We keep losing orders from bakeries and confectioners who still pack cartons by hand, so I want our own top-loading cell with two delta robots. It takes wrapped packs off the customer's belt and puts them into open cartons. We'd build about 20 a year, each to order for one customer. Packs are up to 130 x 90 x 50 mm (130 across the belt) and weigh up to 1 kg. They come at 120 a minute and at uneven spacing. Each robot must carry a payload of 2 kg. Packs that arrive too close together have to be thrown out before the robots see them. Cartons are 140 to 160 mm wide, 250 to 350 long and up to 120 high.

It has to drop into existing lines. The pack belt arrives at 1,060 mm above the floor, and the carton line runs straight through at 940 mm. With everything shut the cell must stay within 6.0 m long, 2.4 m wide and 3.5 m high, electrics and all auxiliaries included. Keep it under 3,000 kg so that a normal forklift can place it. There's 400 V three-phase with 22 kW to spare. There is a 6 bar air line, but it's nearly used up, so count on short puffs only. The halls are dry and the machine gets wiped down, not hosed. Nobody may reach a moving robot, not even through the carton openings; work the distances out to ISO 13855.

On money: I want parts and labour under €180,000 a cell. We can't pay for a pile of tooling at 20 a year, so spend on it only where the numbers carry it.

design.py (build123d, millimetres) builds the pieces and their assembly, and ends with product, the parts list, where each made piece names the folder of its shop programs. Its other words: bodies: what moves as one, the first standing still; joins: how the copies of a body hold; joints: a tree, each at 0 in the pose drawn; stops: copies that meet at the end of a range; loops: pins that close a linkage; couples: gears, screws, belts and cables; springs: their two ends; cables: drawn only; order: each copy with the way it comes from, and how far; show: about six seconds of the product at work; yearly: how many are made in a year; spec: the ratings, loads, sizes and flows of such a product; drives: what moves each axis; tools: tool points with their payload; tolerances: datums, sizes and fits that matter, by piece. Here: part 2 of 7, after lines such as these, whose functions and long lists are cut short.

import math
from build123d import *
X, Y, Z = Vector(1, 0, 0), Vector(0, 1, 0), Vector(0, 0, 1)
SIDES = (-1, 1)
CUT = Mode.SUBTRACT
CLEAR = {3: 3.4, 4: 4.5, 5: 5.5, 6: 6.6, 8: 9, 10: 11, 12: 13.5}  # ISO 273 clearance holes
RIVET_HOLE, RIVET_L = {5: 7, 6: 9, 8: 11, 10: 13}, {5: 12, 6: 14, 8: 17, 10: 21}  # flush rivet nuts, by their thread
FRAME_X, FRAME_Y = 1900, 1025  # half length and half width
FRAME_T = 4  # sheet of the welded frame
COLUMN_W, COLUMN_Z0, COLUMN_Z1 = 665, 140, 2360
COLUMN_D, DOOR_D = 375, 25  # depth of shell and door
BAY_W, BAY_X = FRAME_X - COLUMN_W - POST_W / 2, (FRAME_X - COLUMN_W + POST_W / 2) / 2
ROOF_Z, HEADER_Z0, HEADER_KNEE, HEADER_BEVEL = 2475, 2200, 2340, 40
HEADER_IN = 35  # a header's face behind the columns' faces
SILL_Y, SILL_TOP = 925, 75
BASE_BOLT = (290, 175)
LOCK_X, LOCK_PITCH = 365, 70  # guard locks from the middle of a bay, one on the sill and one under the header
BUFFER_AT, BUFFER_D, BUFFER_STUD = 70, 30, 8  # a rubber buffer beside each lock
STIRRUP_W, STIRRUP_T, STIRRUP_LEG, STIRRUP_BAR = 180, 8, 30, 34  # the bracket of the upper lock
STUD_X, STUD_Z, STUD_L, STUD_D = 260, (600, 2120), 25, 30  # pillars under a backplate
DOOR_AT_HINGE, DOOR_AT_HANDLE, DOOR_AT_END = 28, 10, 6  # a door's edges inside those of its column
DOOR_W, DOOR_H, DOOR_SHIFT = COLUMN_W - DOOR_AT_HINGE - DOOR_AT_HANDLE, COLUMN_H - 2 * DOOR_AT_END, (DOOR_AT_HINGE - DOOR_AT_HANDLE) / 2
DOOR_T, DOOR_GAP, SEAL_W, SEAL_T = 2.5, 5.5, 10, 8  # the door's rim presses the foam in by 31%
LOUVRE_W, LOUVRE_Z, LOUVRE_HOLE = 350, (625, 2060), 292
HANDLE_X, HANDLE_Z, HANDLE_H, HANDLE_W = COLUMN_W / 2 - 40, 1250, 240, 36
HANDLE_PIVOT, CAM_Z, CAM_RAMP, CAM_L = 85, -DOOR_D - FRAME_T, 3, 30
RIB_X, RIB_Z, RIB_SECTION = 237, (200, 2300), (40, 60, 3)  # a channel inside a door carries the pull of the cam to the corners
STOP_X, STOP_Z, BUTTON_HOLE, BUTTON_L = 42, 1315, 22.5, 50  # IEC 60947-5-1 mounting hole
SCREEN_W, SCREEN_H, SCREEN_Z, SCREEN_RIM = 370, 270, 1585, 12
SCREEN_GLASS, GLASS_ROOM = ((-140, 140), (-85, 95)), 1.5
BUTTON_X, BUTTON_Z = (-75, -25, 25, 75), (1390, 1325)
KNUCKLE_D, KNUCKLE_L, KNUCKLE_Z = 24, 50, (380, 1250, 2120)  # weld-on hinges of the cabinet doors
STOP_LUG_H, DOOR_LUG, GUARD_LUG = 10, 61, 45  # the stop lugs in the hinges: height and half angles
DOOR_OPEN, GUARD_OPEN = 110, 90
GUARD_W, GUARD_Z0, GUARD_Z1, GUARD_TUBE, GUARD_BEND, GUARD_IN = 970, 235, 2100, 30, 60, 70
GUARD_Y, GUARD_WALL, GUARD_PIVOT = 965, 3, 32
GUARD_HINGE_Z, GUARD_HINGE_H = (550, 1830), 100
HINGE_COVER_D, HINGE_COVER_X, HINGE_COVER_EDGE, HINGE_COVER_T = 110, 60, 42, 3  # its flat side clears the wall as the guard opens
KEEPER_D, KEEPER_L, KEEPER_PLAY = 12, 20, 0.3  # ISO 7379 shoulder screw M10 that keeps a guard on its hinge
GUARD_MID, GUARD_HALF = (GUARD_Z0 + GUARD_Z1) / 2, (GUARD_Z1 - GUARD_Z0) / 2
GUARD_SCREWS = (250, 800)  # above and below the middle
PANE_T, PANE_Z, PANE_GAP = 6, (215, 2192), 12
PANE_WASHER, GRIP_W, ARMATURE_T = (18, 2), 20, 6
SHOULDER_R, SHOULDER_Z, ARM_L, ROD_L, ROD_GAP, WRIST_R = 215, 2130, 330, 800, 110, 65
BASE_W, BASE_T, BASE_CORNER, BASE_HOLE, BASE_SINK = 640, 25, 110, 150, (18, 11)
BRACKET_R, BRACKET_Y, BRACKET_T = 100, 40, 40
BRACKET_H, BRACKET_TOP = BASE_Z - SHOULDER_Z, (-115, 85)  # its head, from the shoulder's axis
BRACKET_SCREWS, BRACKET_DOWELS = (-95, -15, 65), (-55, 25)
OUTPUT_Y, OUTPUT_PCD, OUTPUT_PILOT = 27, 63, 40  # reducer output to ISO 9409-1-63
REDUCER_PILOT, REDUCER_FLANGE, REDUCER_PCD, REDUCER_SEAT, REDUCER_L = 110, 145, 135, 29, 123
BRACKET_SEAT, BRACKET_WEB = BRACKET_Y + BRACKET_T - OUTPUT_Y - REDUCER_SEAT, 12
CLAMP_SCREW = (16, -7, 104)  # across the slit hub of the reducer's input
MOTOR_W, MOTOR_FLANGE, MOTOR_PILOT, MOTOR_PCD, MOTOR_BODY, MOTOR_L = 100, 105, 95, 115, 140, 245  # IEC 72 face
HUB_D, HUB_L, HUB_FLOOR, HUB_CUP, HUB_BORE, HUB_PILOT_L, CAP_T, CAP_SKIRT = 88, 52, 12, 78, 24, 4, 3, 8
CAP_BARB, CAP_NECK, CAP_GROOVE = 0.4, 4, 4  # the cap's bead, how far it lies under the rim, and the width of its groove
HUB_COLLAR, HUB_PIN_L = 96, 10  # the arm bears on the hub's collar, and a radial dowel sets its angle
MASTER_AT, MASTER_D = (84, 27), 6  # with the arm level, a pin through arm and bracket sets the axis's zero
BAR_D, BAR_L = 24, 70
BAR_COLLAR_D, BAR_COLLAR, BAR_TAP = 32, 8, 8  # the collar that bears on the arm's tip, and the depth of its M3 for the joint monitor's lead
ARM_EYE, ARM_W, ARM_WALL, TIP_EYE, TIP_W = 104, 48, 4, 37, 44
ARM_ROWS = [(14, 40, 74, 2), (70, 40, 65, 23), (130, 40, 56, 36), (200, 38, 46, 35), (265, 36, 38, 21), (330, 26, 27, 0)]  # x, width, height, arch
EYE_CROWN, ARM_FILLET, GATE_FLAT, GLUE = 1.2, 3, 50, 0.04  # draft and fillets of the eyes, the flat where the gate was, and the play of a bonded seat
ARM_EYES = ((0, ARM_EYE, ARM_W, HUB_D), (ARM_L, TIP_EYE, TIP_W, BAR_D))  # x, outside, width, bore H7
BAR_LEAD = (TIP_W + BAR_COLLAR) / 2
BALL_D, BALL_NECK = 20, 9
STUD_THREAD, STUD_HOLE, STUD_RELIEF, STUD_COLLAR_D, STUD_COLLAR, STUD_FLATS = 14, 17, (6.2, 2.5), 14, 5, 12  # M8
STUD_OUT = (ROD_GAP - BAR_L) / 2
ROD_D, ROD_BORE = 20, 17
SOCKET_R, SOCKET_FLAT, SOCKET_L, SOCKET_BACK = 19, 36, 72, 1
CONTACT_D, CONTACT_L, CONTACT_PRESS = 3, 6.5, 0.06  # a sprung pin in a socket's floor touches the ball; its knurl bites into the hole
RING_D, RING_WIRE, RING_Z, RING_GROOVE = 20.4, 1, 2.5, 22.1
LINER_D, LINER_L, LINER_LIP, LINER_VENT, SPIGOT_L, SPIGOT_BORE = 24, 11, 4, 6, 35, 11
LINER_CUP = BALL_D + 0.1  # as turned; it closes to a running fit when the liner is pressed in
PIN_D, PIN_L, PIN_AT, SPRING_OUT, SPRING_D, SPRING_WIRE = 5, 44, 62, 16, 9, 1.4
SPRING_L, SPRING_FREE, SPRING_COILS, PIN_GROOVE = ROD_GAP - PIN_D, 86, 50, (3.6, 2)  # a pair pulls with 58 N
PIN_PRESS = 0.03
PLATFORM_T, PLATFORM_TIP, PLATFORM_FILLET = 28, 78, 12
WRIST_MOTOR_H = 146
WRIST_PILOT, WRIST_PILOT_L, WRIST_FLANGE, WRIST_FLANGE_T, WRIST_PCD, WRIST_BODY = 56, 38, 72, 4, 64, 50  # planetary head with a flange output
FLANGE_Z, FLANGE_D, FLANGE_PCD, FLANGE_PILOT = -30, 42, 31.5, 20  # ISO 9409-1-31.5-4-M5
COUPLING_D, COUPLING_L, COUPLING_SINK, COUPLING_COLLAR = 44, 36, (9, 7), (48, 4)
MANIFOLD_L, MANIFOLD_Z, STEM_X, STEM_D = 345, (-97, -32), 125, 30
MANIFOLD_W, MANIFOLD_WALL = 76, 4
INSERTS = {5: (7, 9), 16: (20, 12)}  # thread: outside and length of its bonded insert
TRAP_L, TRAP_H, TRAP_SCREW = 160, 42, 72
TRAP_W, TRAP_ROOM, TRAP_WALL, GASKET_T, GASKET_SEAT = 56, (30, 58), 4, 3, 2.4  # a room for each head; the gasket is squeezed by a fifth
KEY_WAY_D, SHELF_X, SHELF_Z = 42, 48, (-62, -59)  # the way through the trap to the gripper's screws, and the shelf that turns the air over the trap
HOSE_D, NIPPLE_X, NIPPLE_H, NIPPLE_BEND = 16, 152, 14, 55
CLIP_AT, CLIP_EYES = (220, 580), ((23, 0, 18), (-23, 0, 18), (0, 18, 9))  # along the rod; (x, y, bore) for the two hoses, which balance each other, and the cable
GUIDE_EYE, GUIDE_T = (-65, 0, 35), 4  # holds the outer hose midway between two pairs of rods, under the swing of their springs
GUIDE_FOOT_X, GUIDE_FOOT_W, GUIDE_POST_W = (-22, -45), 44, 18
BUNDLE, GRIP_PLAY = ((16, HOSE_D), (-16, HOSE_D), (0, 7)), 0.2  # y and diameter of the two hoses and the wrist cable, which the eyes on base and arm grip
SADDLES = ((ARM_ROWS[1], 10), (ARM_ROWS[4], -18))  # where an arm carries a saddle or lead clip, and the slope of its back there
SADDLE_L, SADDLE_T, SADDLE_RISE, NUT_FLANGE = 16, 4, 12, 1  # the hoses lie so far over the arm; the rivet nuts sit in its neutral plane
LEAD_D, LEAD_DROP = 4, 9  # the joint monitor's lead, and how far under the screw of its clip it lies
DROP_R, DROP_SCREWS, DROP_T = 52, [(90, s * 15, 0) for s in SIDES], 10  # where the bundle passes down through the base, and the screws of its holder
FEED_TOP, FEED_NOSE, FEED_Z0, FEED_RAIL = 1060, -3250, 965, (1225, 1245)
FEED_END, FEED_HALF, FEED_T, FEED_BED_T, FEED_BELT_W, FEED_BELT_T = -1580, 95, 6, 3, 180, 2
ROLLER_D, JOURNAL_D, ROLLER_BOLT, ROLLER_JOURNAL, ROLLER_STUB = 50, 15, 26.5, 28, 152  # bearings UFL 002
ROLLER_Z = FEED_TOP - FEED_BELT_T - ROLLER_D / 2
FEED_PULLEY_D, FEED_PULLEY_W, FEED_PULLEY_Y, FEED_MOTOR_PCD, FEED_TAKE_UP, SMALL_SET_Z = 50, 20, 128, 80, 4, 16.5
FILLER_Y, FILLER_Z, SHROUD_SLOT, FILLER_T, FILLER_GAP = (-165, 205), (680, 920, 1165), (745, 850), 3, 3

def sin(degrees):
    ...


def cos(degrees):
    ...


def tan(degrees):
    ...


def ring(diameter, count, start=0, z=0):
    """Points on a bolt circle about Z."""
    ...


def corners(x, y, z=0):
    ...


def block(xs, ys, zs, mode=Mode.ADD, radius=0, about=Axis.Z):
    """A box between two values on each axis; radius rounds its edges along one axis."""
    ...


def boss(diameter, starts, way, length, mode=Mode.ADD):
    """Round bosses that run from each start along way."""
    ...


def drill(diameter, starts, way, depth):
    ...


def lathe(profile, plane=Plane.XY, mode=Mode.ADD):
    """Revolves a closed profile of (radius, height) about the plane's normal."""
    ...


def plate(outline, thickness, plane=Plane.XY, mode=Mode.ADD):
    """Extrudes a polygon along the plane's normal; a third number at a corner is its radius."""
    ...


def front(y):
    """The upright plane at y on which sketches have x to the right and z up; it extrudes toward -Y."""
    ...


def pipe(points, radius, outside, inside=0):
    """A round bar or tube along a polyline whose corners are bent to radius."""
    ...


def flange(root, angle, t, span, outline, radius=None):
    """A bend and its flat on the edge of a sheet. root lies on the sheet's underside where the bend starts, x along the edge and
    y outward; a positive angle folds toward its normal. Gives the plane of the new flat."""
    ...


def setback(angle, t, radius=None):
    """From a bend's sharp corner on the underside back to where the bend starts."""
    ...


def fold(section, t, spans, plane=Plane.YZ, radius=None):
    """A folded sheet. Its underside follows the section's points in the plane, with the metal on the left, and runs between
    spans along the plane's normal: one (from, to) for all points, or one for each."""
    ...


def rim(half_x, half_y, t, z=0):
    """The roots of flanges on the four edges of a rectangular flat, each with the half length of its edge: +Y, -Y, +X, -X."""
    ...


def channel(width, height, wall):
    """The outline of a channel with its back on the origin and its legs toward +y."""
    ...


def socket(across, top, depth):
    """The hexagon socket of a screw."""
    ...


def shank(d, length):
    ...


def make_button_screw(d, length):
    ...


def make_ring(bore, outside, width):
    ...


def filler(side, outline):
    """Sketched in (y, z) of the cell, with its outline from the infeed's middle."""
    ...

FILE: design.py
def make_front_filler():
    """In front of the infeed and under its belt."""
    inner, outer, under, (low, top) = FEED_HALF - 2, FEED_HALF + FEED_T + FILLER_GAP, FEED_Z0 - FILLER_GAP, FILLER_Z[1:]
    belt = ROLLER_Z - ROLLER_D / 2 - FEED_BELT_T - FILLER_GAP
    return filler(-1, [(FILLER_Y[0], low), (inner, low), (inner, belt), (-inner, belt), (-inner, under), (-outer, under), (-outer, top), (FILLER_Y[0], top)])


def make_rear_filler():
    """Behind the infeed; the long shroud ends over its slot for the drive belt."""
    outer, under, (low, _, top) = FEED_HALF + FEED_T + FILLER_GAP, FEED_Z0 - FILLER_GAP, FILLER_Z
    belt = FEED_PULLEY_Y + FEED_PULLEY_W + 2 * FILLER_GAP
    return filler(1, [(FEED_HALF - 2, low), (FILLER_Y[1], low), (FILLER_Y[1], top), (outer, top), (outer, under), (FEED_HALF, under), (FEED_HALF, SHROUD_SLOT[1]),
                      (belt, SHROUD_SLOT[1]), (belt, SHROUD_SLOT[0]), (FEED_HALF - 2, SHROUD_SLOT[0])])


def make_backplate_pillar():
    with BuildPart() as pillar:
        lathe([(4, 0), (STUD_D / 2 - 0.5, 0), (STUD_D / 2, 0.5), (STUD_D / 2, STUD_L - 0.5), (STUD_D / 2 - 0.5, STUD_L), (4, STUD_L)])  # M8
    return pillar.part


def make_foot(d, pad, top):
    """A levelling foot whose spindle has a sleeve up to the lock nut."""
    with BuildPart() as foot:
        lathe([(0, 0), (pad / 2, 0), (pad / 2, 14), (pad / 2 - 12, 24), (0.8 * d, 38), (0.8 * d, 50), (d, 56), (d, top - 60), (d / 2, top - 60), (d / 2, top), (0, top)])
    return foot.part


# Cabinet doors

def cabinet_door(hand, buttons, screen=False):
    """A tray whose face is on z = 0 with its flanges toward +Z; y is up, and hand is the side of the handle."""
    # The four corners are welded shut before painting; they are drawn open
    back = setback(90, DOOR_T)
    half_x, half_y, lip = DOOR_W / 2 - back, DOOR_H / 2 - back, DOOR_D - DOOR_GAP - back
    spot = lambda x, z: (hand * DOOR_SHIFT - x, z - (COLUMN_Z0 + COLUMN_Z1) / 2, 0)
    with BuildPart() as door:
        block((-half_x, half_x), (-half_y, half_y), (0, DOOR_T))
        for root, half in rim(half_x, half_y, DOOR_T):
            flange(root, 90, DOOR_T, (-half, half), [(-half, 0), (half, 0), (half, lip), (-half, lip)])
        with BuildSketch():
            with Locations(*[spot(0, z) for z in LOUVRE_Z]):
                Rectangle(LOUVRE_HOLE, LOUVRE_HOLE)
            with Locations(*[spot(hand * HANDLE_X, HANDLE_Z + s * HANDLE_PIVOT) for s in SIDES]):
                Circle(9.25)
            with Locations(*[spot(x, z) for x, z in buttons]):
                Circle(BUTTON_HOLE / 2)
            if screen:
                with Locations(spot(0, SCREEN_Z)):
                    Rectangle(SCREEN_W - 2 * SCREEN_RIM, SCREEN_H - 2 * SCREEN_RIM)
        extrude(amount=DOOR_T, mode=CUT)
    return door.part


def make_drive_door():
    return cabinet_door(1, [(STOP_X, STOP_Z)])


def make_power_door():
    return cabinet_door(-1, [(-STOP_X, STOP_Z)])


def make_control_door():
    return cabinet_door(-1, [(x, z) for x in BUTTON_X for z in BUTTON_Z], screen=True)


def make_door_rib():
    """Its two legs are welded to the door's inside."""
    with BuildPart() as rib:
        plate(channel(*RIB_SECTION), RIB_Z[1] - RIB_Z[0])
    return rib.part


def make_door_seal():
    """Stuck on the shell, under the door's rim."""
    with BuildPart() as seal:
        for grow, mode in ((SEAL_W / 2, Mode.ADD), (-SEAL_W / 2, CUT)):
            w, h = (DOOR_W - DOOR_T) / 2 + grow, (DOOR_H - DOOR_T) / 2 + grow
            block((-w, w), (-h, h), (0, SEAL_T), mode, 7 + grow)
    return seal.part


def stop_lug(bore, outside, middle, half, z, height=STOP_LUG_H):
    """A sector on the end of a hinge's knuckle."""
    start, section = Plane.XY.rotated((0, 0, middle - half)), ((bore / 2, z), (outside / 2, z), (outside / 2, z + height), (bore / 2, z + height))
    revolve(Face(Wire.make_polygon([start.from_local_coords((r, 0, h)) for r, h in section])), Axis.Z, 2 * half)


def pin_knuckle(d, length, lug):
    """The lower knuckle of a guard's hinge."""
    top = length + KEEPER_PLAY - KEEPER_L
    lathe([(0, -length), (d / 2 - 2, -length), (d / 2, 2 - length), (d / 2, 0), (d / 4, 0), (d / 4, top - 1), (d / 4 - 1, top), (0, top)])
    stop_lug(d / 2 + 2, d, 180, lug, 0)
    drill(10, [(0, 0, top)], -Z, 20)  # M10


def socket_knuckle(d, length, middle, lug):
    bore, rise = d / 4 + 0.05, STOP_LUG_H + 0.2
    lathe([(bore, 0), (d / 4 + 0.9, 0), (d / 4 + 0.9, rise), (d / 2, rise), (d / 2, length - 2), (d / 2 - 2, length), (0, length), (0, 0.6 * length + 1), (bore, 0.6 * length + 1)])
    stop_lug(d / 2 + 2, d, middle, lug, 0.2)


def make_frame_knuckle():
    """Its leaf, toward -X, is welded to the shell's return."""
    with BuildPart() as half:
        lathe([(0, -KNUCKLE_L), (KNUCKLE_D / 2 - 2, -KNUCKLE_L), (KNUCKLE_D / 2, 2 - KNUCKLE_L), (KNUCKLE_D / 2, 0), (0, 0)])
        stop_lug(KNUCKLE_D / 2 + 2, KNUCKLE_D, 180, DOOR_LUG, 0)
        block((-DOOR_D / 2, -4), (-8, 8), (4 - KNUCKLE_L, -2))
        block((-DOOR_D / 2, 3 - DOOR_D / 2), (-11, 11), (-2 * KNUCKLE_L, -2))
        drill(KNUCKLE_D / 2, [(0, 0, 0)], -Z, KNUCKLE_L - 8)
    return half.part


def make_door_hinge_bolt():
    """Its lower end is driven into the frame's knuckle."""
    r = KNUCKLE_D / 4
    with BuildPart() as bolt:
        lathe([(0, 10 - KNUCKLE_L), (r - 0.8, 10 - KNUCKLE_L), (r + 0.02, 12 - KNUCKLE_L), (r + 0.02, -3), (r, -2), (r, KNUCKLE_L + 0.2), (r + 3, KNUCKLE_L + 0.2), (r + 2, KNUCKLE_L + 3), (0, KNUCKLE_L + 4)])
    return bolt.part


def make_door_knuckle(hand):
    """Its heel, toward hand * Y, is welded to the door's rim."""
    with BuildPart() as half:
        socket_knuckle(KNUCKLE_D, KNUCKLE_L, hand * (DOOR_OPEN + 2 * DOOR_LUG - 180), DOOR_LUG)
        block((-3.5, 7.5), (hand * 7, hand * (DOOR_AT_HINGE - KNUCKLE_D / 2)), (STOP_LUG_H + 2, KNUCKLE_L - 4))
        drill(KNUCKLE_D / 2 + 0.1, [(0, 0, 0)], Z, KNUCKLE_L)
    return half.part


def make_handle_plate():
    """Panel parts face +Z, with the door's face on z = 0 and y up; this one's origin is the lever's pivot."""
    with BuildPart() as dish:
        with BuildSketch(Pos(0, -HANDLE_PIVOT)):
            SlotOverall(HANDLE_H, HANDLE_W, rotation=90)
        extrude(amount=8)
        boss(18, [(0, 0, 0), (0, -2 * HANDLE_PIVOT, 0)], -Z, 12)
        boss(16, [(0, 0, 0)], -Z, -CAM_Z - 0.1)
        drill(10.1, [(0, 0, 8)], -Z, 60)
        stop_lug(22, 32, 90, 45, 8, 5)
    return dish.part


def make_handle_lever():
    with BuildPart() as lever:
        block((-12, 12), (-190, 14), (13.2, 26), radius=11)
        lathe([(0, CAM_Z), (5, CAM_Z), (5, 8.05), (10, 8.05), (10, 13.2), (0, 13.2)])
        block((-3.5, 3.5), (-3.5, 3.5), (CAM_Z - 3.8, CAM_Z))
        stop_lug(22, 28, -90, 45, 8.2, 5)
        drill(5, [(0, 0, CAM_Z - 3.8)], Z, 14)
        drill(16, [(0, -2 * HANDLE_PIVOT, 26)], -Z, 1)  # the lock's cylinder and its keyway
        block((-1, 1), (-2 * HANDLE_PIVOT - 4, 4 - 2 * HANDLE_PIVOT), (16, 26), CUT)
    return lever.part


def make_handle_cam():
    """It reaches along +X behind the shell's return; the ramps on its sides draw the door onto the seal."""
    with BuildPart() as cam:
        block((-9, CAM_L), (-12, 12), (CAM_Z - 4, CAM_Z), radius=6)
        block((-3.55, 3.55), (-3.55, 3.55), (CAM_Z - 4, CAM_Z), CUT)
        for s in SIDES:
            plate([(s * 3.5, CAM_Z), (s * 12, CAM_Z), (s * 12, CAM_Z - CAM_RAMP)], CAM_L - 7, Plane.YZ.offset(7), CUT)
    return cam.part


def make_louvre():
    """A slatted grille over a filter mat; its collar snaps into the door."""
    w, hole, slats, pitch = LOUVRE_W / 2, LOUVRE_HOLE / 2 - 0.2, 8, 36
    with BuildPart() as louvre:
        block((-w, w), (-w, w), (0, 18), radius=10)
        chamfer(louvre.edges().group_by(Axis.Z)[-1], 5)
        block((-hole, hole), (-hole, hole), (-22, 0))
        block((4 - hole, hole - 4), (4 - hole, hole - 4), (-22, 4), CUT)
        for k in range(slats):
            y = -152 + k * pitch
            plate([(y, 18), (y + 24, 18), (y + 34, 3), (y + 22, 3)], 300, Plane.YZ.offset(-150), CUT)
        block((-28, 28), (146, 164), (12, 18), CUT, 5)
        block((-21, 21), (-hole, hole), (-16, -7), CUT)  # windows for the fan's barbs
        for s in SIDES:
            plate([(s * hole, -DOOR_T - 0.1), (s * (hole + 0.7), -DOOR_T - 0.1), (s * hole, -10)], 40, front(20))
    return louvre.part


def make_cabinet_fan():
    """Behind a lower louvre."""
    w = LOUVRE_HOLE / 2 - 4.3
    with BuildPart() as fan:
        block((-w, w), (-w, w), (-22, -6))
        block((-w - 4, w + 4), (-w - 4, w + 4), (-26, -22))
        for s in SIDES:
            plate([(s * w, -8), (s * (w + 0.7), -15.95), (s * w, -15.95)], 40, Plane.YZ.offset(-20))
        lathe([(0, -26), (125, -26), (115, -95), (0, -95)])
        lathe([(45, -6), (108, -6), (108, -95), (45, -95)], mode=CUT)
        add([Rot(0, 0, k * 360 / 7) * Pos(76, 0, -60) * Rot(30, 0, 0) * Solid.make_box(72, 56, 2, Plane((-36, -28, -1))) for k in range(7)])
    return fan.part


def button_body():
    """The threaded barrel and the contacts behind the panel."""
    boss(22, [(0, 0, 0)], -Z, 16)
    boss(20, [(0, 0, 0)], -Z, BUTTON_L)


def make_push_button():
    with BuildPart() as button:
        lathe([(0, 0), (15, 0), (15, 9), (13, 11), (12, 11), (12, 9), (0, 9)])
        button_body()
    return button.part


def make_stop_button():
    with BuildPart() as button:
        lathe([(0, 2), (14, 2), (14, 20), (20, 22), (20, 30), (14, 35), (0, 36)])
        boss(22, [(0, 0, 2)], -Z, 2)
        button_body()
    return button.part


def make_stop_collar():
    with BuildPart() as collar:
        lathe([(11.25, 0), (34, 0), (34, 2), (11.25, 2)])
    return collar.part


def make_call_plate():
    with BuildPart() as dish:
        block((-48, 48), (-48, 48), (0, 2), radius=14)
        Hole(11.25)
    return dish.part


def make_call_button():
    with BuildPart() as button:
        lathe([(0, 2), (30, 2), (30, 12), (24, 20), (0, 23)])
        boss(22, [(0, 0, 2)], -Z, 2)
        button_body()
    return button.part


def make_main_switch():
    with BuildPart() as switch:
        lathe([(0, 2), (26, 2), (24, 14), (0, 14)])
        block((-7, 7), (-30, 30), (14, 34), radius=5)
        boss(22, [(0, 0, 2)], -Z, 2)
        button_body()
    return switch.part


def make_switch_block():
    with BuildPart() as switch:
        block((-36, 36), (-45, 45), (-90, -20), radius=4)
        drill(20, [(0, 0, -20)], -Z, BUTTON_L - 20)
    return switch.part


def make_screen_case():
    w, h = SCREEN_W / 2, SCREEN_H / 2
    with BuildPart() as case:
        block((-w, w), (-h, h), (0, 9), radius=6)
        chamfer(case.edges().group_by(Axis.Z)[-1], 2)
        block((SCREEN_RIM + 0.3 - w, w - SCREEN_RIM - 0.3), (SCREEN_RIM + 0.3 - h, h - SCREEN_RIM - 0.3), (-50, 0))
        block(*[(low - GLASS_ROOM, high + GLASS_ROOM) for low, high in SCREEN_GLASS], (6, 9), CUT)
        for s in SIDES:
            edge = w - SCREEN_RIM
            plate([(s * (edge - 0.3), -DOOR_T - 0.1), (s * (edge + 0.5), -DOOR_T - 0.1), (s * (edge - 0.3), -12)], 40, front(20))  # spring clips
    return case.part


def make_pane_screw(length):
    """The origin is under its washer."""
    d, t = PANE_WASHER
    with BuildPart() as screw:
        add(Pos(0, 0, t) * make_button_screw(6, length))
        boss(d, [(0, 0, 0)], Z, t)
    return screw.part


def make_screen_glass():
    with BuildPart() as glass:
        block(*SCREEN_GLASS, (6, 8))
    return glass.part


# Guard doors

LOCK_SCREWS = [(s * LOCK_PITCH / 2, 0, 0) for s in SIDES]


def guard_hoop(side):
    """Half of a guard's frame, in the XZ plane, standing on its two ends; its armature sits toward side."""
    w = GUARD_W / 2
    with BuildPart() as hoop:
        add(pipe([(-w, 0, 0), (-w, 0, GUARD_HALF), (w, 0, GUARD_HALF), (w, 0, 0)], GUARD_BEND, GUARD_TUBE, GUARD_TUBE - 2 * GUARD_WALL))
        drill(RIVET_HOLE[6], [(s * w, 0, z) for s in SIDES for z in GUARD_SCREWS], -Y, GUARD_TUBE)
        drill(RIVET_HOLE[5], [(side * (BAY_W / 2 + LOCK_X - GUARD_IN - w) + x, 0, GUARD_HALF) for x, _, _ in LOCK_SCREWS], Y, GUARD_TUBE)
    return hoop.part


def make_guard_hoop():
    return guard_hoop(1)


def make_mirrored_hoop():
    return guard_hoop(-1)


def make_guard_pane():
    """Sketched from the hinge's wall (x) and the floor (y)."""
    with BuildPart() as pane:
        block((PANE_GAP, BAY_W - PANE_GAP), PANE_Z, (0, PANE_T), radius=10)
        for z in GUARD_HINGE_Z:
            block((-20, GUARD_IN - 14), (z - GUARD_HINGE_H / 2 - 42, z + GUARD_HINGE_H / 2 + 6), (0, PANE_T), CUT, 8)
        block((BAY_W - 56, BAY_W - 56 + GRIP_W), (1080, 1200), (0, PANE_T), CUT, 9)  # a grip for the fingers only
        drill(CLEAR[8], [(x, GUARD_MID + s * z, 0) for x in (GUARD_IN, GUARD_IN + GUARD_W) for s in SIDES for z in GUARD_SCREWS], Z, PANE_T)
    return pane.part


def make_guard_hinge_pin():
    h = GUARD_HINGE_H / 2
    with BuildPart() as half:
        pin_knuckle(36, h, GUARD_LUG)
        block((-GUARD_PIVOT, 6 - GUARD_PIVOT), (-22, 22), (-h, h), radius=10, about=Axis.X)
        block((6 - GUARD_PIVOT, -10), (-8, 8), (4 - h, -4))
    return half.part


def make_guard_hinge_socket():
    """Its saddle lies round the guard's tube."""
    h, reach = GUARD_HINGE_H / 2, GUARD_IN - GUARD_PIVOT
    with BuildPart() as half:
        socket_knuckle(36, h, 0, GUARD_LUG)
        block((10, reach - 6), (-12, 12), (STOP_LUG_H + 2, h - 4))
        drill(GUARD_TUBE, [(reach, 0, 0)], Z, h)
        Hole(KEEPER_D / 2 + 0.1)
    return half.part


def make_hinge_keeper(length=KEEPER_L):
    """The origin is on its shoulder."""
    r = KEEPER_D / 2 - 0.02
    with BuildPart() as screw:
        lathe([*shank(10, 16), (r, 0), (r, length), (9, length), (9, length + 8), (8, length + 9), (0, length + 9)])
        socket(6, length + 9, 5)
    return screw.part


def make_hinge_cover():
    """On a guard's pane, over the notch for a hinge; sketched like the pane."""
    with BuildPart() as cover:
        with BuildSketch():
            with Locations((HINGE_COVER_X, 0)):
                Circle(HINGE_COVER_D / 2)
            Rectangle(2 * HINGE_COVER_EDGE, HINGE_COVER_D, mode=CUT)
        extrude(amount=HINGE_COVER_T)
    return cover.part


def make_guard_lock():
    """On a sill or a bracket; its magnet holds the armature on the guard's lower or upper tube."""
    deep = GUARD_Y - GUARD_TUBE / 2 - ARMATURE_T - SILL_Y
    with BuildPart() as lock:
        block((-44, 44), (-14, 14), (0, 8), radius=4)
        block((-26, 26), (-14, 14), (8, deep))
        drill(CLEAR[5], LOCK_SCREWS, Z, 8)
    return lock.part


ARMATURE_Z = GUARD_Y - SILL_Y - GUARD_TUBE / 2 - ARMATURE_T


def make_guard_armature():
    """In the lock's coordinates; its saddle lies round the guard's tube, and is screwed to two rivet nuts in it."""
    middle = GUARD_Y - SILL_Y
    with BuildPart() as armature:
        block((-44, 44), (-14, 14), (ARMATURE_Z, middle - 7), radius=4)
        drill(GUARD_TUBE, [(-44, 0, middle)], X, 88)
        drill(CLEAR[5], LOCK_SCREWS, Z, middle)
        drill(RIVET_HOLE[5] + 2, [(x, y, middle - GUARD_TUBE / 2 - 0.5) for x, y, _ in LOCK_SCREWS], Z, GUARD_TUBE)
    return armature.part


def make_guard_buffer():
    """The guard's tube closes on it, and it takes the blow when the guard is slammed."""
    r, high = BUFFER_D / 2, GUARD_Y - SILL_Y - GUARD_TUBE / 2
    with BuildPart() as buffer:
        lathe([*shank(6, BUFFER_STUD), (r, 0), (r, high - 2), (r - 2, high), (0, high)])
    return buffer.part


def make_lock_bracket():
    """A stirrup whose two slanted legs are welded on the inside of a header's lower bevel; the lock's face is on y = 0, and it suits either hand."""
    knee, half = HEADER_Z0 + HEADER_BEVEL + FRAME_T / cos(45) - (FRAME_Y - HEADER_IN - SILL_Y), STIRRUP_W / 2
    with BuildPart() as bracket:
        fold([(-50, knee + 50), (0, knee), (0, GUARD_Z1 - STIRRUP_BAR / 2)], STIRRUP_T, (-half, half), radius=STIRRUP_T * 1.5)
        block((STIRRUP_LEG - half, half - STIRRUP_LEG), (-half, half), (GUARD_Z1 + STIRRUP_BAR / 2, ROOF_Z), CUT, 10, Axis.Y)
        drill(5, [(x, 0, GUARD_Z1) for x, _, _ in LOCK_SCREWS], Y, STIRRUP_T)  # M5
        drill(6, [(s * BUFFER_AT, 0, GUARD_Z1) for s in SIDES], Y, STIRRUP_T)  # M6
        drill(12, [(0, 0, GUARD_Z1)], Y, STIRRUP_T)
    return bracket.part


def make_earth_stud():
    with BuildPart() as stud:
        lathe([(0, 0), (10, 0), (10, 2), (3, 2), (3, 11.4), (2.4, 12), (0, 12)])
    return stud.part


def make_earth_lug():
    with BuildPart() as lug:
        lathe([(3.2, 0), (7, 0), (7, 1), (3.2, 1)])
        block((-3.5, 3.5), (5, 12), (0, 1))
        block((-3.5, 3.5), (12, 22), (0, 7), radius=3, about=Axis.Y)
    return lug.part


# Delta robot

def bracket_spots(along):
    """Points over the three brackets, in the base's coordinates."""
    return [tuple(Vector(SHOULDER_R + x, BRACKET_Y + BRACKET_T / 2).rotate(Axis.Z, 120 * k)) for k in range(3) for x in along]


def make_robot_base():
    with BuildPart() as base:
        with BuildSketch():
            RectangleRounded(BASE_W, BASE_W, BASE_CORNER)
            Circle(BASE_HOLE / 2, mode=CUT)
            with PolarLocations(190, 3, start_angle=72):
                Circle(65, mode=CUT)
        extrude(amount=BASE_T)
        with Locations(*[(x, y, BASE_T) for x, y, _ in bracket_spots(BRACKET_SCREWS)]):
            CounterBoreHole(CLEAR[10] / 2, BASE_SINK[0] / 2, BASE_SINK[1])
        drill(8, bracket_spots(BRACKET_DOWELS), Z, BASE_T)  # H7
        drill(CLEAR[12], corners(*BASE_BOLT), Z, BASE_T)
        drill(5, DROP_SCREWS, Z, BASE_T)  # M5
    return base.part


def make_drive_bracket():
    """Hangs from the base; the shoulder's axis is Z, y is up, and the reducer goes in from -Z."""
    inner, outer = BRACKET_TOP
    with BuildPart() as bracket:
        with BuildSketch():
            with BuildLine():
                left, right = (-BRACKET_R * cos(30), BRACKET_R * sin(30)), (BRACKET_R * cos(30), BRACKET_R * sin(30))
                ThreePointArc(left, (0, -BRACKET_R), right)
                TangentArc(right, (outer, BRACKET_H - 25), tangent=(-sin(30), cos(30)))
                Polyline((outer, BRACKET_H - 25), (outer, BRACKET_H), (inner, BRACKET_H), (inner, BRACKET_H - 25))
                TangentArc(left, (inner, BRACKET_H - 25), tangent=(sin(30), cos(30)))
            make_face()
        extrude(amount=BRACKET_T)
        Hole(REDUCER_PILOT / 2)  # H7
        drill(REDUCER_FLANGE + 5, [(0, 0, 0)], Z, BRACKET_SEAT)
        drill(5, ring(REDUCER_PCD, 8, 22.5), Z, BRACKET_T)  # M5
        block((-52, 44), (98, 168), (0, BRACKET_T - BRACKET_WEB), CUT, 16)
        drill(10, [(x, BRACKET_H, BRACKET_T / 2) for x in BRACKET_SCREWS], -Y, 27)  # M10
        drill(8, [(x, BRACKET_H, BRACKET_T / 2) for x in BRACKET_DOWELS], -Y, 14)  # H7
        drill(MASTER_D, [(*MASTER_AT, 0)], Z, BRACKET_T)  # H7
    return bracket.part


def make_reducer_housing():
    """The parts of the reducer have the output face on z = 0 and the motor toward +Z."""
    p, f, w = REDUCER_PILOT / 2 - 0.01, REDUCER_FLANGE / 2, MOTOR_FLANGE / 2
    with BuildPart() as housing:
        lathe([(0, 7), (p - 1, 7), (p, 8), (p, REDUCER_SEAT), (f, REDUCER_SEAT), (f, REDUCER_SEAT + 8), (56, REDUCER_SEAT + 8), (56, 88), (0, 88)])
        block((-w, w), (-w, w), (88, REDUCER_L), radius=8)
        lathe([(0, 7), (40.05, 7), (40.05, 14), (46.05, 14), (46.05, 26), (40.05, 26), (40.05, 76), (26.5, 76), (26.5, 118),
               (MOTOR_PILOT / 2, 118), (MOTOR_PILOT / 2, REDUCER_L), (0, REDUCER_L)], mode=CUT)
        drill(CLEAR[5], ring(REDUCER_PCD, 8, 22.5, REDUCER_SEAT), Z, 8)
        drill(8, ring(MOTOR_PCD, 4, 45, REDUCER_L), -Z, 18)
        drill(11, [(CLAMP_SCREW[0], 0, CLAMP_SCREW[2])], -Y, w)
    return housing.part


def make_reducer_output():
    with BuildPart() as output:
        lathe([(OUTPUT_PILOT / 2, 0), (39.5, 0), (40, 0.5), (40, 14.05), (46, 14.05), (46, 25.95), (40, 25.95), (40, 75), (7, 75), (7, 30), (0, 30), (0, 6), (OUTPUT_PILOT / 2, 6)])
        drill(6, ring(OUTPUT_PCD, 6), Z, 12)
        drill(6, ring(OUTPUT_PCD, 1, 30), Z, 8)
    return output.part


def make_reducer_input():
    with BuildPart() as sun:
        lathe([(0, 31), (6.5, 31), (6.5, 75.05), (26, 75.05), (26, 116), (9.5, 116), (9.5, 86), (0, 86)])
        block((0, 26), (-0.75, 0.75), (90, 116), CUT)
        drill(9.5, [CLAMP_SCREW], -Y, 30)
        drill(CLEAR[5], [CLAMP_SCREW], Y, 7)
        drill(5, [CLAMP_SCREW], Y, 24)
    return sun.part


def make_motor_case():
    """The parts of the motor have its face on z = 0 and the shaft toward -Z."""
    w = MOTOR_FLANGE / 2
    with BuildPart() as case:
        block((-w, w), (-w, w), (0, 12), radius=8)
        boss(MOTOR_PILOT - 0.02, [(0, 0, 0)], -Z, 3)
        with BuildSketch(Plane.XY.offset(12)):
            RegularPolygon(MOTOR_W / 2, 8, major_radius=False, rotation=22.5)
        extrude(amount=MOTOR_BODY - 12)
        lathe([(0, -3), (12.55, -3), (12.55, 16), (44, 16), (44, MOTOR_BODY - 12), (12.55, MOTOR_BODY - 12), (12.55, MOTOR_BODY), (0, MOTOR_BODY)], mode=CUT)
        drill(CLEAR[8], ring(MOTOR_PCD, 4, 45), Z, 12)
    return case.part


def make_motor_stator():
    with BuildPart() as stator:
        lathe([(29, 19), (41, 19), (41, 31), (44, 31), (44, 113), (41, 113), (41, 125), (29, 125), (29, 113), (25.5, 113), (25.5, 31), (29, 31)])
    return stator.part

def make_motor_rotor():
    with BuildPart() as rotor:
        lathe([(0, -35), (9, -35), (9.5, -34.5), (9.5, -3), (12.5, -3), (12.5, 16.05), (16, 16.05), (16, 31), (25, 31), (25, 113), (16, 113),
               (16, MOTOR_BODY - 12.05), (12.5, MOTOR_BODY - 12.05), (12.5, MOTOR_BODY + 40), (5, MOTOR_BODY + 40), (5, MOTOR_BODY + 65), (0, MOTOR_BODY + 65)])
    return rotor.part


def make_motor_brake():
    with BuildPart() as brake:
        lathe([(12.6, MOTOR_BODY), (42, MOTOR_BODY), (42, MOTOR_BODY + 28), (38, MOTOR_BODY + 28), (38, MOTOR_BODY + 42), (12.6, MOTOR_BODY + 42)])
    return brake.part


def make_motor_encoder():
    with BuildPart() as encoder:
        lathe([(5.1, MOTOR_BODY + 42), (29, MOTOR_BODY + 42), (29, MOTOR_BODY + 80), (0, MOTOR_BODY + 80), (0, MOTOR_BODY + 66), (5.1, MOTOR_BODY + 66)])
    return encoder.part


MOTOR_PLUG = (-85, 0, MOTOR_L - 25)  # the end of the keyed M23 plug


def make_motor_cover():
    r = MOTOR_W / 2
    with BuildPart() as cover:
        lathe([(r - 4, MOTOR_BODY), (r, MOTOR_BODY), (r, MOTOR_L - 8), (r - 8, MOTOR_L), (0, MOTOR_L), (0, MOTOR_L - 5), (r - 10, MOTOR_L - 5), (r - 4, MOTOR_L - 11)])
        boss(27, [MOTOR_PLUG], X, 38)
    return cover.part


def make_arm_hub():
    """Its face on z = 0 bears on the reducer's output; the cup opens toward -Z."""
    r, p, c, seat = (HUB_D - GLUE) / 2, OUTPUT_PILOT / 2 - 0.01, HUB_COLLAR / 2, ARM_W / 2 - OUTPUT_Y
    with BuildPart() as hub:
        lathe([(p - 0.5, HUB_PILOT_L), (p, HUB_PILOT_L - 0.5), (p, 0), (c - 0.5, 0), (c, -0.5), (c, seat), (r, seat), (r, 1 - HUB_L), (r - 1, -HUB_L), (HUB_CUP / 2 + 0.5, -HUB_L),
               (HUB_CUP / 2, 0.5 - HUB_L), (HUB_CUP / 2, -HUB_FLOOR), (HUB_BORE / 2, -HUB_FLOOR), (HUB_BORE / 2, HUB_PILOT_L)])
        drill(HUB_CUP + 2 * CAP_BARB + 0.4, [(0, 0, CAP_NECK - 0.1 - HUB_L)], Z, CAP_GROOVE)
        drill(CLEAR[6], ring(OUTPUT_PCD, 6), -Z, HUB_FLOOR)
        drill(6, ring(OUTPUT_PCD, 1, 30), -Z, 9)  # H7
        drill(6, [(-HUB_D / 2, 0, -OUTPUT_Y)], X, HUB_PIN_L)  # H7
    return hub.part


def make_hub_cap():
    """Its bead snaps into the hub; it is levered off to reach the screws."""
    r, bead = HUB_CUP / 2 - 0.1, HUB_CUP / 2 + CAP_BARB
    with BuildPart() as cap:
        lathe([(0, CAP_T), (HUB_D / 2 - 2, CAP_T), (HUB_D / 2, CAP_T - 2), (HUB_D / 2, 0), (r, 0), (r, -CAP_NECK), (bead, -CAP_NECK), (bead, -CAP_NECK - 1),
               (r - 0.5, -CAP_SKIRT), (r - 2, -CAP_SKIRT), (r - 2, 0), (0, 0)])
    return cap.part


def arm_loft(wall):
    """The arch of the upper arm, or with wall the room inside it."""
    with BuildPart() as arch:
        for x, width, height, rise in ARM_ROWS:
            with BuildSketch(Plane((x, 0, rise), Z, X)):
                Ellipse(height / 2 - wall, width / 2 - wall)
        loft()
    return arch.part


def arm_outside():
    """The arch, blended into its two eyes; they are crowned, so that they leave the sand."""
    with BuildPart() as blank:
        add(arm_loft(0))
        for x, outside, width, _ in ARM_EYES:
            r, h = outside / 2, width / 2
            with BuildSketch(Plane((x, 0, 0), X if x else -X, Z)):
                with BuildLine():
                    Polyline((r - EYE_CROWN, -h), (0, -h), (0, h), (r - EYE_CROWN, h))
                    ThreePointArc((r - EYE_CROWN, h), (r, 0), (r - EYE_CROWN, -h))
                make_face()
            revolve(axis=Axis((x, 0, 0), Y))
        fillet([edge for edge in blank.faces().filter_by(GeomType.BSPLINE).edges() if edge.bounding_box().size.X < ARM_EYE], ARM_FILLET)
    return blank.part


def make_upper_arm():
    """Arched and hollow; the shoulder's axis is Y."""
    with BuildPart() as arm:
        add(arm_outside())
        add(arm_loft(ARM_WALL), mode=CUT)
        for x, _, width, bore in ARM_EYES:
            r, h = bore / 2, width / 2
            lathe([(0, -h), (r + 0.5, -h), (r, 0.5 - h), (r, h - 0.5), (r + 0.5, h), (0, h)], Plane((x, 0, 0), Z, Y), CUT)
        block((-ARM_EYE, -GATE_FLAT), (-ARM_W, ARM_W), (-ARM_EYE, ARM_EYE), CUT)
        drill(6, [(-GATE_FLAT, 0, 0)], X, HUB_PIN_L)  # H7
        drill(MASTER_D, [(MASTER_AT[0], -ARM_W / 2, MASTER_AT[1])], Y, ARM_W)  # H7
        drill(RIVET_HOLE[5], [(x, 0, arch) for (x, _, _, arch), _ in SADDLES], -Y, ARM_W)
    return arm.part


def make_elbow_bar():
    """Its collar, toward -Z, bears on the arm's tip."""
    r, h, c, seat = (BAR_D - GLUE) / 2, BAR_L / 2, BAR_COLLAR_D / 2, -TIP_W / 2
    with BuildPart() as bar:
        lathe([(0, -h), (9, -h), (c, seat - BAR_COLLAR), (c, seat), (r, seat), (r, h - 10), (9, h), (0, h)])
        for s in SIDES:
            drill(8, [(0, 0, s * h)], -s * Z, STUD_HOLE)  # M8
        drill(3, [(-c, 0, -BAR_LEAD)], X, BAR_TAP)  # M3
    return bar.part


def make_lead_terminal():
    """The lead is crimped into its sleeve."""
    with BuildPart() as terminal:
        lathe([*shank(3, 5), (0, 0)])
        plate([p[:2] for p in ring(5 / cos(30), 6)], 4)
        lathe([(1.5, 4), (2.5, 4), (2.5, 10), (1.5, 10)])
    return terminal.part


def make_ball_stud():
    """The ball's centre is the origin; the thread points to -Z."""
    r, neck, end, relief, collar = BALL_D / 2 - 0.02, BALL_NECK / 2, -STUD_OUT - STUD_THREAD, -STUD_OUT - STUD_RELIEF[1], STUD_COLLAR - STUD_OUT
    waist, c = -math.sqrt(r * r - neck * neck), STUD_COLLAR_D / 2
    with BuildPart() as stud:
        with BuildSketch(Plane.XZ) as half:
            with BuildLine():
                Polyline((0, r), (0, end), (3.2, end), (4, end + 0.8), (4, relief), (STUD_RELIEF[0] / 2, relief), (STUD_RELIEF[0] / 2, -STUD_OUT), (c, -STUD_OUT),
                         (c, collar), (neck, collar + c - neck), (neck, waist))
                ThreePointArc((neck, waist), (r, 0), (0, r))
            make_face()
            fillet([corner for corner in half.vertices() if abs(corner.X - neck) < 0.01], 1.2)
        revolve(axis=Axis.Z)
        for s in SIDES:
            block((s * STUD_FLATS / 2, s * c), (-c, c), (-STUD_OUT, collar + 2), CUT)
    return stud.part


def make_rod_socket():
    """The ball's centre is the origin, the rod runs along Z, and the cup opens toward +X."""
    r, spigot, end = ROD_D / 2, ROD_BORE / 2 - 0.1, SOCKET_L + SPIGOT_L
    throat = math.sqrt(SOCKET_R ** 2 - r * r)
    with BuildPart() as head:
        with BuildSketch(Plane.XZ):
            with BuildLine():
                Polyline((r, throat), (r, SOCKET_L), (spigot, SOCKET_L), (spigot, end - 1), (spigot - 1, end), (0, end), (0, -SOCKET_R))
                ThreePointArc((0, -SOCKET_R), (SOCKET_R, 0), (r, throat))
            make_face()
        revolve(axis=Axis.Z)
        block((-SOCKET_BACK, SOCKET_R), (-SOCKET_R, SOCKET_R), (-SOCKET_R, SOCKET_FLAT), CUT)
        drill(LINER_D, [(-SOCKET_BACK, 0, 0)], -X, LINER_L)
        drill(PIN_D, [(0, -r, PIN_AT)], Y, ROD_D)  # H7
        drill(CONTACT_D, [(0, 0, 0)], -X, SOCKET_R)  # H7
        drill(SPIGOT_BORE, [(0, 0, end)], -Z, SPIGOT_L)
    return head.part


def make_socket_liner():
    """The ball's centre is the origin; the cup opens toward +Z."""
    r, floor = LINER_D / 2 + 0.03, -SOCKET_BACK - LINER_L
    with BuildPart() as liner:
        lathe([(0, floor), (r - 0.5, floor), (r, floor + 0.5), (r, LINER_LIP - 0.3), (r - 0.3, LINER_LIP), (0, LINER_LIP)])
        Sphere(LINER_CUP / 2, mode=CUT)
        lathe([(0, 0), (LINER_CUP / 2, 0), (LINER_CUP / 2, LINER_LIP - 0.3), (LINER_CUP / 2 + 0.3, LINER_LIP), (0, LINER_LIP)], mode=CUT)
        drill(RING_GROOVE, [(0, 0, RING_Z - RING_WIRE / 2 - 0.1)], Z, RING_WIRE + 0.1)
        Hole(LINER_VENT / 2)
    return liner.part


def make_snap_ring():
    """It opens into the liner's groove as the ball is pushed in, and lets go of it in a crash."""
    with BuildPart() as wire:
        with BuildSketch(Plane.XZ):
            with Locations((RING_D / 2, RING_Z)):
                Circle(RING_WIRE / 2)
        revolve(axis=Axis.Z, revolution_arc=345)
    return wire.part


def make_contact_pin():
    """The ball's centre is the origin; its plunger reaches through the liner's vent, and is drawn pressed in by 1."""
    r, floor, tip = (CONTACT_D + CONTACT_PRESS) / 2, -SOCKET_BACK - LINER_L, -BALL_D / 2
    with BuildPart() as pin:
        lathe([(0, floor - CONTACT_L), (r, floor - CONTACT_L), (r, floor - 0.3), (r - 0.3, floor), (1, floor), (1, tip - 0.5), (0.5, tip), (0, tip)])
    return pin.part


def make_spring_pin():
    r, h, neck, w = (PIN_D + PIN_PRESS) / 2, PIN_L / 2, PIN_GROOVE[0] / 2, PIN_GROOVE[1] / 2
    half = [(r, SPRING_OUT - w), (neck, SPRING_OUT - w), (neck, SPRING_OUT + w), (r - 0.1, SPRING_OUT + w), (r - 0.1, h - 0.5), (r - 0.6, h), (0, h)]
    with BuildPart() as pin:
        lathe([(x, -z) for x, z in half[::-1]] + half)
    return pin.part


def make_rod_spring():
    return make_ring(SPRING_D - 2 * SPRING_WIRE, SPRING_D, SPRING_L)


def make_rod_tube():
    return make_ring(ROD_BORE, ROD_D, ROD_L - 2 * SOCKET_L)


def open_eye(centre, gap, way, bore, length):
    """Cuts an eye along way; a hose or cable is pressed in through its gap, with its plug or fitting on."""
    drill(bore, [centre], way, length)
    plate([(0, -0.3 * bore), (bore, -0.4 * bore), (bore, 0.4 * bore), (0, 0.3 * bore)], length, Plane(centre, gap, way), CUT)


def make_hose_clip():
    """Slides onto a rod along Z."""
    with BuildPart() as clip:
        with BuildSketch():
            Circle(ROD_D / 2 + 3)
            for x, y, bore in CLIP_EYES:
                with Locations((x, y)):
                    Circle(bore / 2 + 3)
            Circle(ROD_D / 2 + 0.15, mode=CUT)
        extrude(amount=12)
        for x, y, bore in CLIP_EYES:
            open_eye((x, y, 0), Vector(x, y), Z, bore, 12)
    return clip.part


def saddle_plane(k):
    """In the arm's coordinates, on its middle line, with the normal along its back and y up."""
    (x, _, _, arch), slope = SADDLES[k]
    return Plane((x, 0, arch), Y, (cos(slope), 0, sin(slope)))


def saddle_eye(k):
    """The height of the bundle in that plane."""
    (_, _, height, _), slope = SADDLES[k]
    return height / 2 * cos(slope) + SADDLE_RISE


def saddle(k):
    """It straddles the outer arm and grips the hoses and the wrist cable; the screw of the lead's clip holds its leg. In the arm's coordinates."""
    inner, eye, start = SADDLES[k][0][1] / 2 + NUT_FLANGE, saddle_eye(k), saddle_plane(k).offset(-SADDLE_L / 2)
    outer, wide = inner + SADDLE_T, BUNDLE[0][0] + HOSE_D / 2 + SADDLE_T
    half = [(outer, -8), (outer, eye - 18, 6), (wide, eye - 8, 6), (wide, eye + 11, 8)]
    with BuildPart() as clip:
        plate(half + [(-y, *rest) for y, *rest in half[::-1]], SADDLE_L, start)
        add(arm_loft(-0.3), mode=CUT)
        plate([(-inner, -9), (inner, -9), (inner, 6), (-inner, 6)], SADDLE_L, start, CUT)
        for y, d in BUNDLE:
            open_eye(start.from_local_coords((y, eye + (HOSE_D - d) / 2, 0)), start.y_dir, start.z_dir, d + GRIP_PLAY, SADDLE_L)
        drill(CLEAR[5], [saddle_plane(k).origin], -Y, outer)
    return clip.part


def make_root_saddle():
    return saddle(0)


def make_tip_saddle():
    return saddle(1)


def make_bundle_holder():
    """On the base, at the rim of its middle hole; it holds the upper end of the loop to the arm. In the base's coordinates."""
    wide = BUNDLE[0][0] + HOSE_D / 2 + SADDLE_T
    with BuildPart() as holder:
        block((DROP_R - 11, DROP_SCREWS[0][0] + 9), (-wide, wide), (0, DROP_T), radius=8)
        for y, d in BUNDLE:
            open_eye((DROP_R - (HOSE_D - d) / 2, y, 0), -X, Z, d + GRIP_PLAY, DROP_T)
        drill(CLEAR[5], DROP_SCREWS, Z, DROP_T)
    return holder.part


def make_lead_clip():
    """A P-clip; its tab lies on z = 0 round the screw, and the lead runs along X, below it."""
    centre = (-5, -LEAD_DROP, LEAD_D / 2 + 1)
    with BuildPart() as clip:
        block((-5, 5), (-LEAD_DROP, 5), (0, 2), radius=2)
        boss(LEAD_D + 1.8, [centre], X, 10)
        drill(LEAD_D + GRIP_PLAY, [centre], X, 10)
        drill(CLEAR[5], [(0, 0, 0)], Z, 2)
    return clip.part


def make_hose_guide():
    """In the platform's coordinates; two of the wrist motor's screws hold it."""
    (x, y, z), seat, bore = GUIDE_EYE, PLATFORM_T / 2 + WRIST_FLANGE_T, CLIP_EYES[0][2]
    foot, post = [(along, GUIDE_FOOT_W / 2, 4) for along in GUIDE_FOOT_X], GUIDE_POST_W / 2
    with BuildPart() as guide:
        plate([*foot, (x - 4, post), (x - 4, -post), *((u, -v, r) for u, v, r in foot[::-1])], GUIDE_T, Plane.XY.offset(seat))
        block((x - 4, x + 4), (-post, post), (seat, z))
        boss(bore + 6, [(x - 4, y, z)], X, 8)
        open_eye((x - 4, y, z), Z, X, bore, 8)
        drill(WRIST_BODY + 1, [(0, 0, seat)], Z, GUIDE_T)
        drill(CLEAR[4], ring(WRIST_PCD, 6, 30, seat), Z, GUIDE_T)
    return guide.part


def platform_taps():
    """Mouth and direction of the six M8 holes."""
    return [(Vector(WRIST_R, s * BAR_L / 2).rotate(Axis.Z, 120 * k), (-s * Y).rotate(Axis.Z, 120 * k)) for k in range(3) for s in SIDES]


def make_platform():
    """The balls' plane is z = 0."""
    h, w = PLATFORM_T / 2, BAR_L / 2
    lobe = [(PLATFORM_TIP, -w, 4), (PLATFORM_TIP, w, 4), (w / tan(60), w, PLATFORM_FILLET)]
    with BuildPart() as platform:
        plate([(*tuple(Vector(x, y).rotate(Axis.Z, 120 * k))[:2], r) for k in range(3) for x, y, r in lobe], PLATFORM_T, Plane.XY.offset(-h))
        Hole(WRIST_PILOT / 2)  # H7
        drill(4, ring(WRIST_PCD, 6, 30, h), -Z, 13)  # M4
        with BuildSketch(Plane.XY.offset(-h)):
            with PolarLocations(48, 3):
                RectangleRounded(17, 50, 8)
        extrude(amount=PLATFORM_T, mode=CUT)
        for mouth, way in platform_taps():
            drill(8, [mouth], way, STUD_HOLE)
    return platform.part


WRIST_PLUG = (26, 0, WRIST_MOTOR_H - 18)


def make_wrist_motor():
    """Planetary head, motor and encoder; its flange bears on z = 0, and a crossed-roller bearing in its pilot carries the output."""
    p, low = WRIST_PILOT / 2 - 0.01, -WRIST_PILOT_L
    with BuildPart() as case:
        lathe([(0, low), (p - 1, low), (p, low + 1), (p, 0), (WRIST_FLANGE / 2, 0), (WRIST_FLANGE / 2, WRIST_FLANGE_T), (WRIST_BODY / 2, WRIST_FLANGE_T), (WRIST_BODY / 2, 30), (20, 34), (0, 34)])
        block((-20, 20), (-20, 20), (34, WRIST_MOTOR_H), radius=5)
        boss(14, [WRIST_PLUG], -X, 8)
        r = FLANGE_D / 2 + 0.05
        lathe([(0, low), (r, low), (r, low + 5), (r + 3, low + 5), (r + 3, low + 13), (r, low + 13), (r, -8), (0, -8)], mode=CUT)
        drill(CLEAR[4], ring(WRIST_PCD, 6, 30), Z, WRIST_FLANGE_T)
    return case.part


def make_wrist_shaft():
    """The head's output, which is the tool flange; in the platform's coordinates."""
    r, race, top = FLANGE_D / 2, PLATFORM_T / 2 - WRIST_PILOT_L + 5, PLATFORM_T / 2 - 8.05
    with BuildPart() as shaft:
        lathe([(FLANGE_PILOT / 2, FLANGE_Z), (r - 0.5, FLANGE_Z), (r, FLANGE_Z + 0.5), (r, race + 0.05), (r + 3, race + 0.05), (r + 3, race + 7.95), (r, race + 7.95), (r, top), (0, top),
               (0, FLANGE_Z + 5), (FLANGE_PILOT / 2, FLANGE_Z + 5)])
        drill(5, ring(FLANGE_PCD, 4, 45, FLANGE_Z), Z, 9)  # M5
        drill(5, ring(FLANGE_PCD, 1, 0, FLANGE_Z), Z, 8)  # H7
    return shaft.part


def make_tool_coupling():
    """Bonded into the manifold, which hangs on its collar and is turned by the collar's flat."""
    r, p, low, (collar, high) = COUPLING_D / 2, FLANGE_PILOT / 2 - 0.01, FLANGE_Z - COUPLING_L, COUPLING_COLLAR
    with BuildPart() as coupling:
        lathe([(0, FLANGE_Z + 4), (p - 0.5, FLANGE_Z + 4), (p, FLANGE_Z + 3.5), (p, FLANGE_Z), (r - 1, FLANGE_Z), (r, FLANGE_Z - 1), (r, low + high), (collar / 2, low + high),
               (collar / 2, low + 0.5), (collar / 2 - 0.5, low), (0, low)])
        block((-collar, -r), (-r, r), (low, low + high), CUT)
        drill(CLEAR[5], ring(FLANGE_PCD, 4, 45, low), Z, COUPLING_L)
        drill(COUPLING_SINK[0], ring(FLANGE_PCD, 4, 45, low), Z, COUPLING_SINK[1])
        drill(5, ring(FLANGE_PCD, 1, 0, FLANGE_Z), -Z, 9)  # H7
    return coupling.part


def manifold_inserts():
    """Thread, mouth and way in."""
    return [*((16, (s * NIPPLE_X, 0, MANIFOLD_Z[1]), -Z) for s in SIDES), *((5, (s * TRAP_SCREW, 0, MANIFOLD_Z[0]), Z) for s in SIDES)]


def make_manifold():
    """A hollow beam with a chamber for each head. The air goes from a stem under the shelf to its room of the dust trap, and back over the shelf to the hose."""
    (low, top), l, w, t, (collar, high) = MANIFOLD_Z, MANIFOLD_L / 2, MANIFOLD_W / 2, MANIFOLD_WALL, COUPLING_COLLAR
    with BuildPart() as manifold:
        block((-l, l), (-w, w), (low, top), radius=24)
        chamfer(manifold.edges().group_by(Axis.Z)[-1] + manifold.edges().group_by(Axis.Z)[0], 4)
        with BuildPart(mode=CUT):
            block((t - l, l - t), (t - w, w - t), (low + t + 2, top - t - 2), radius=24 - t)
            block((-t / 2, t / 2), (-w, w), (low, top), CUT)
            for s in SIDES:
                block((s * SHELF_X, s * l), (-w, w), SHELF_Z, CUT)
        boss(collar + 2 * t, [(0, 0, low)], Z, top - low)
        boss(STEM_D + 4, [(s * STEM_X, 0, low) for s in SIDES], Z, 20)
        boss(28, [(s * NIPPLE_X, 0, top) for s in SIDES], -Z, 14)
        boss(14, [(s * TRAP_SCREW, 0, low) for s in SIDES], Z, 18)
        drill(COUPLING_D + 0.3, [(0, 0, low)], Z, top - low)
        with BuildPart(mode=CUT):
            boss(collar + 0.3, [(0, 0, low)], Z, FLANGE_Z - COUPLING_L + high - low)
            block((-collar, -COUPLING_D / 2 - 0.2), (-w, w), (low, top), CUT)
        drill(24.4, [(s * STEM_X, 0, low) for s in SIDES], Z, 20)
        drill(16.6, [(s * NIPPLE_X, 0, top) for s in SIDES], -Z, 14)
        drill(5.6, [(s * TRAP_SCREW, 0, low) for s in SIDES], Z, 14)
        for d, mouth, way in manifold_inserts():
            drill(INSERTS[d][0] + 0.3, [mouth], way, INSERTS[d][1])
        for s in SIDES:
            block((s * (TRAP_ROOM[0] + 2), s * (TRAP_ROOM[1] - 2)), (-20, 20), (low, low + t + 2), CUT, 8)
    return manifold.part


def trap_openings(low):
    """The two rooms and the way to the gripper's screws, from low upward."""
    for s in SIDES:
        block((s * TRAP_ROOM[0], s * TRAP_ROOM[1]), (TRAP_WALL - TRAP_W / 2, TRAP_W / 2 - TRAP_WALL), (low, GASKET_T), CUT, 10)
    drill(KEY_WAY_D, [(0, 0, GASKET_T)], -Z, TRAP_H + GASKET_T)


def make_dust_trap():
    """Its two ends bear on the manifold and set the gasket's squeeze."""
    l, w, room = TRAP_L / 2, TRAP_W / 2, TRAP_ROOM[1]
    with BuildPart() as trap:
        block((-l, l), (-w, w), (-TRAP_H, 0), radius=14)
        chamfer(trap.edges().group_by(Axis.Z)[0], 4)
        trap_openings(TRAP_WALL - TRAP_H)
        block((-room - TRAP_WALL - 1, room + TRAP_WALL + 1), (-w, w), (-GASKET_SEAT, 0), CUT)
        drill(CLEAR[5], [(s * TRAP_SCREW, 0, 0) for s in SIDES], -Z, TRAP_H)
        drill(10, [(s * TRAP_SCREW, 0, -10) for s in SIDES], -Z, TRAP_H)
    return trap.part


def make_trap_gasket():
    with BuildPart() as gasket:
        with BuildSketch():
            RectangleRounded(2 * (TRAP_ROOM[1] + TRAP_WALL), TRAP_W, 10 + TRAP_WALL)
        extrude(amount=GASKET_T)
        trap_openings(0)
    return gasket.part
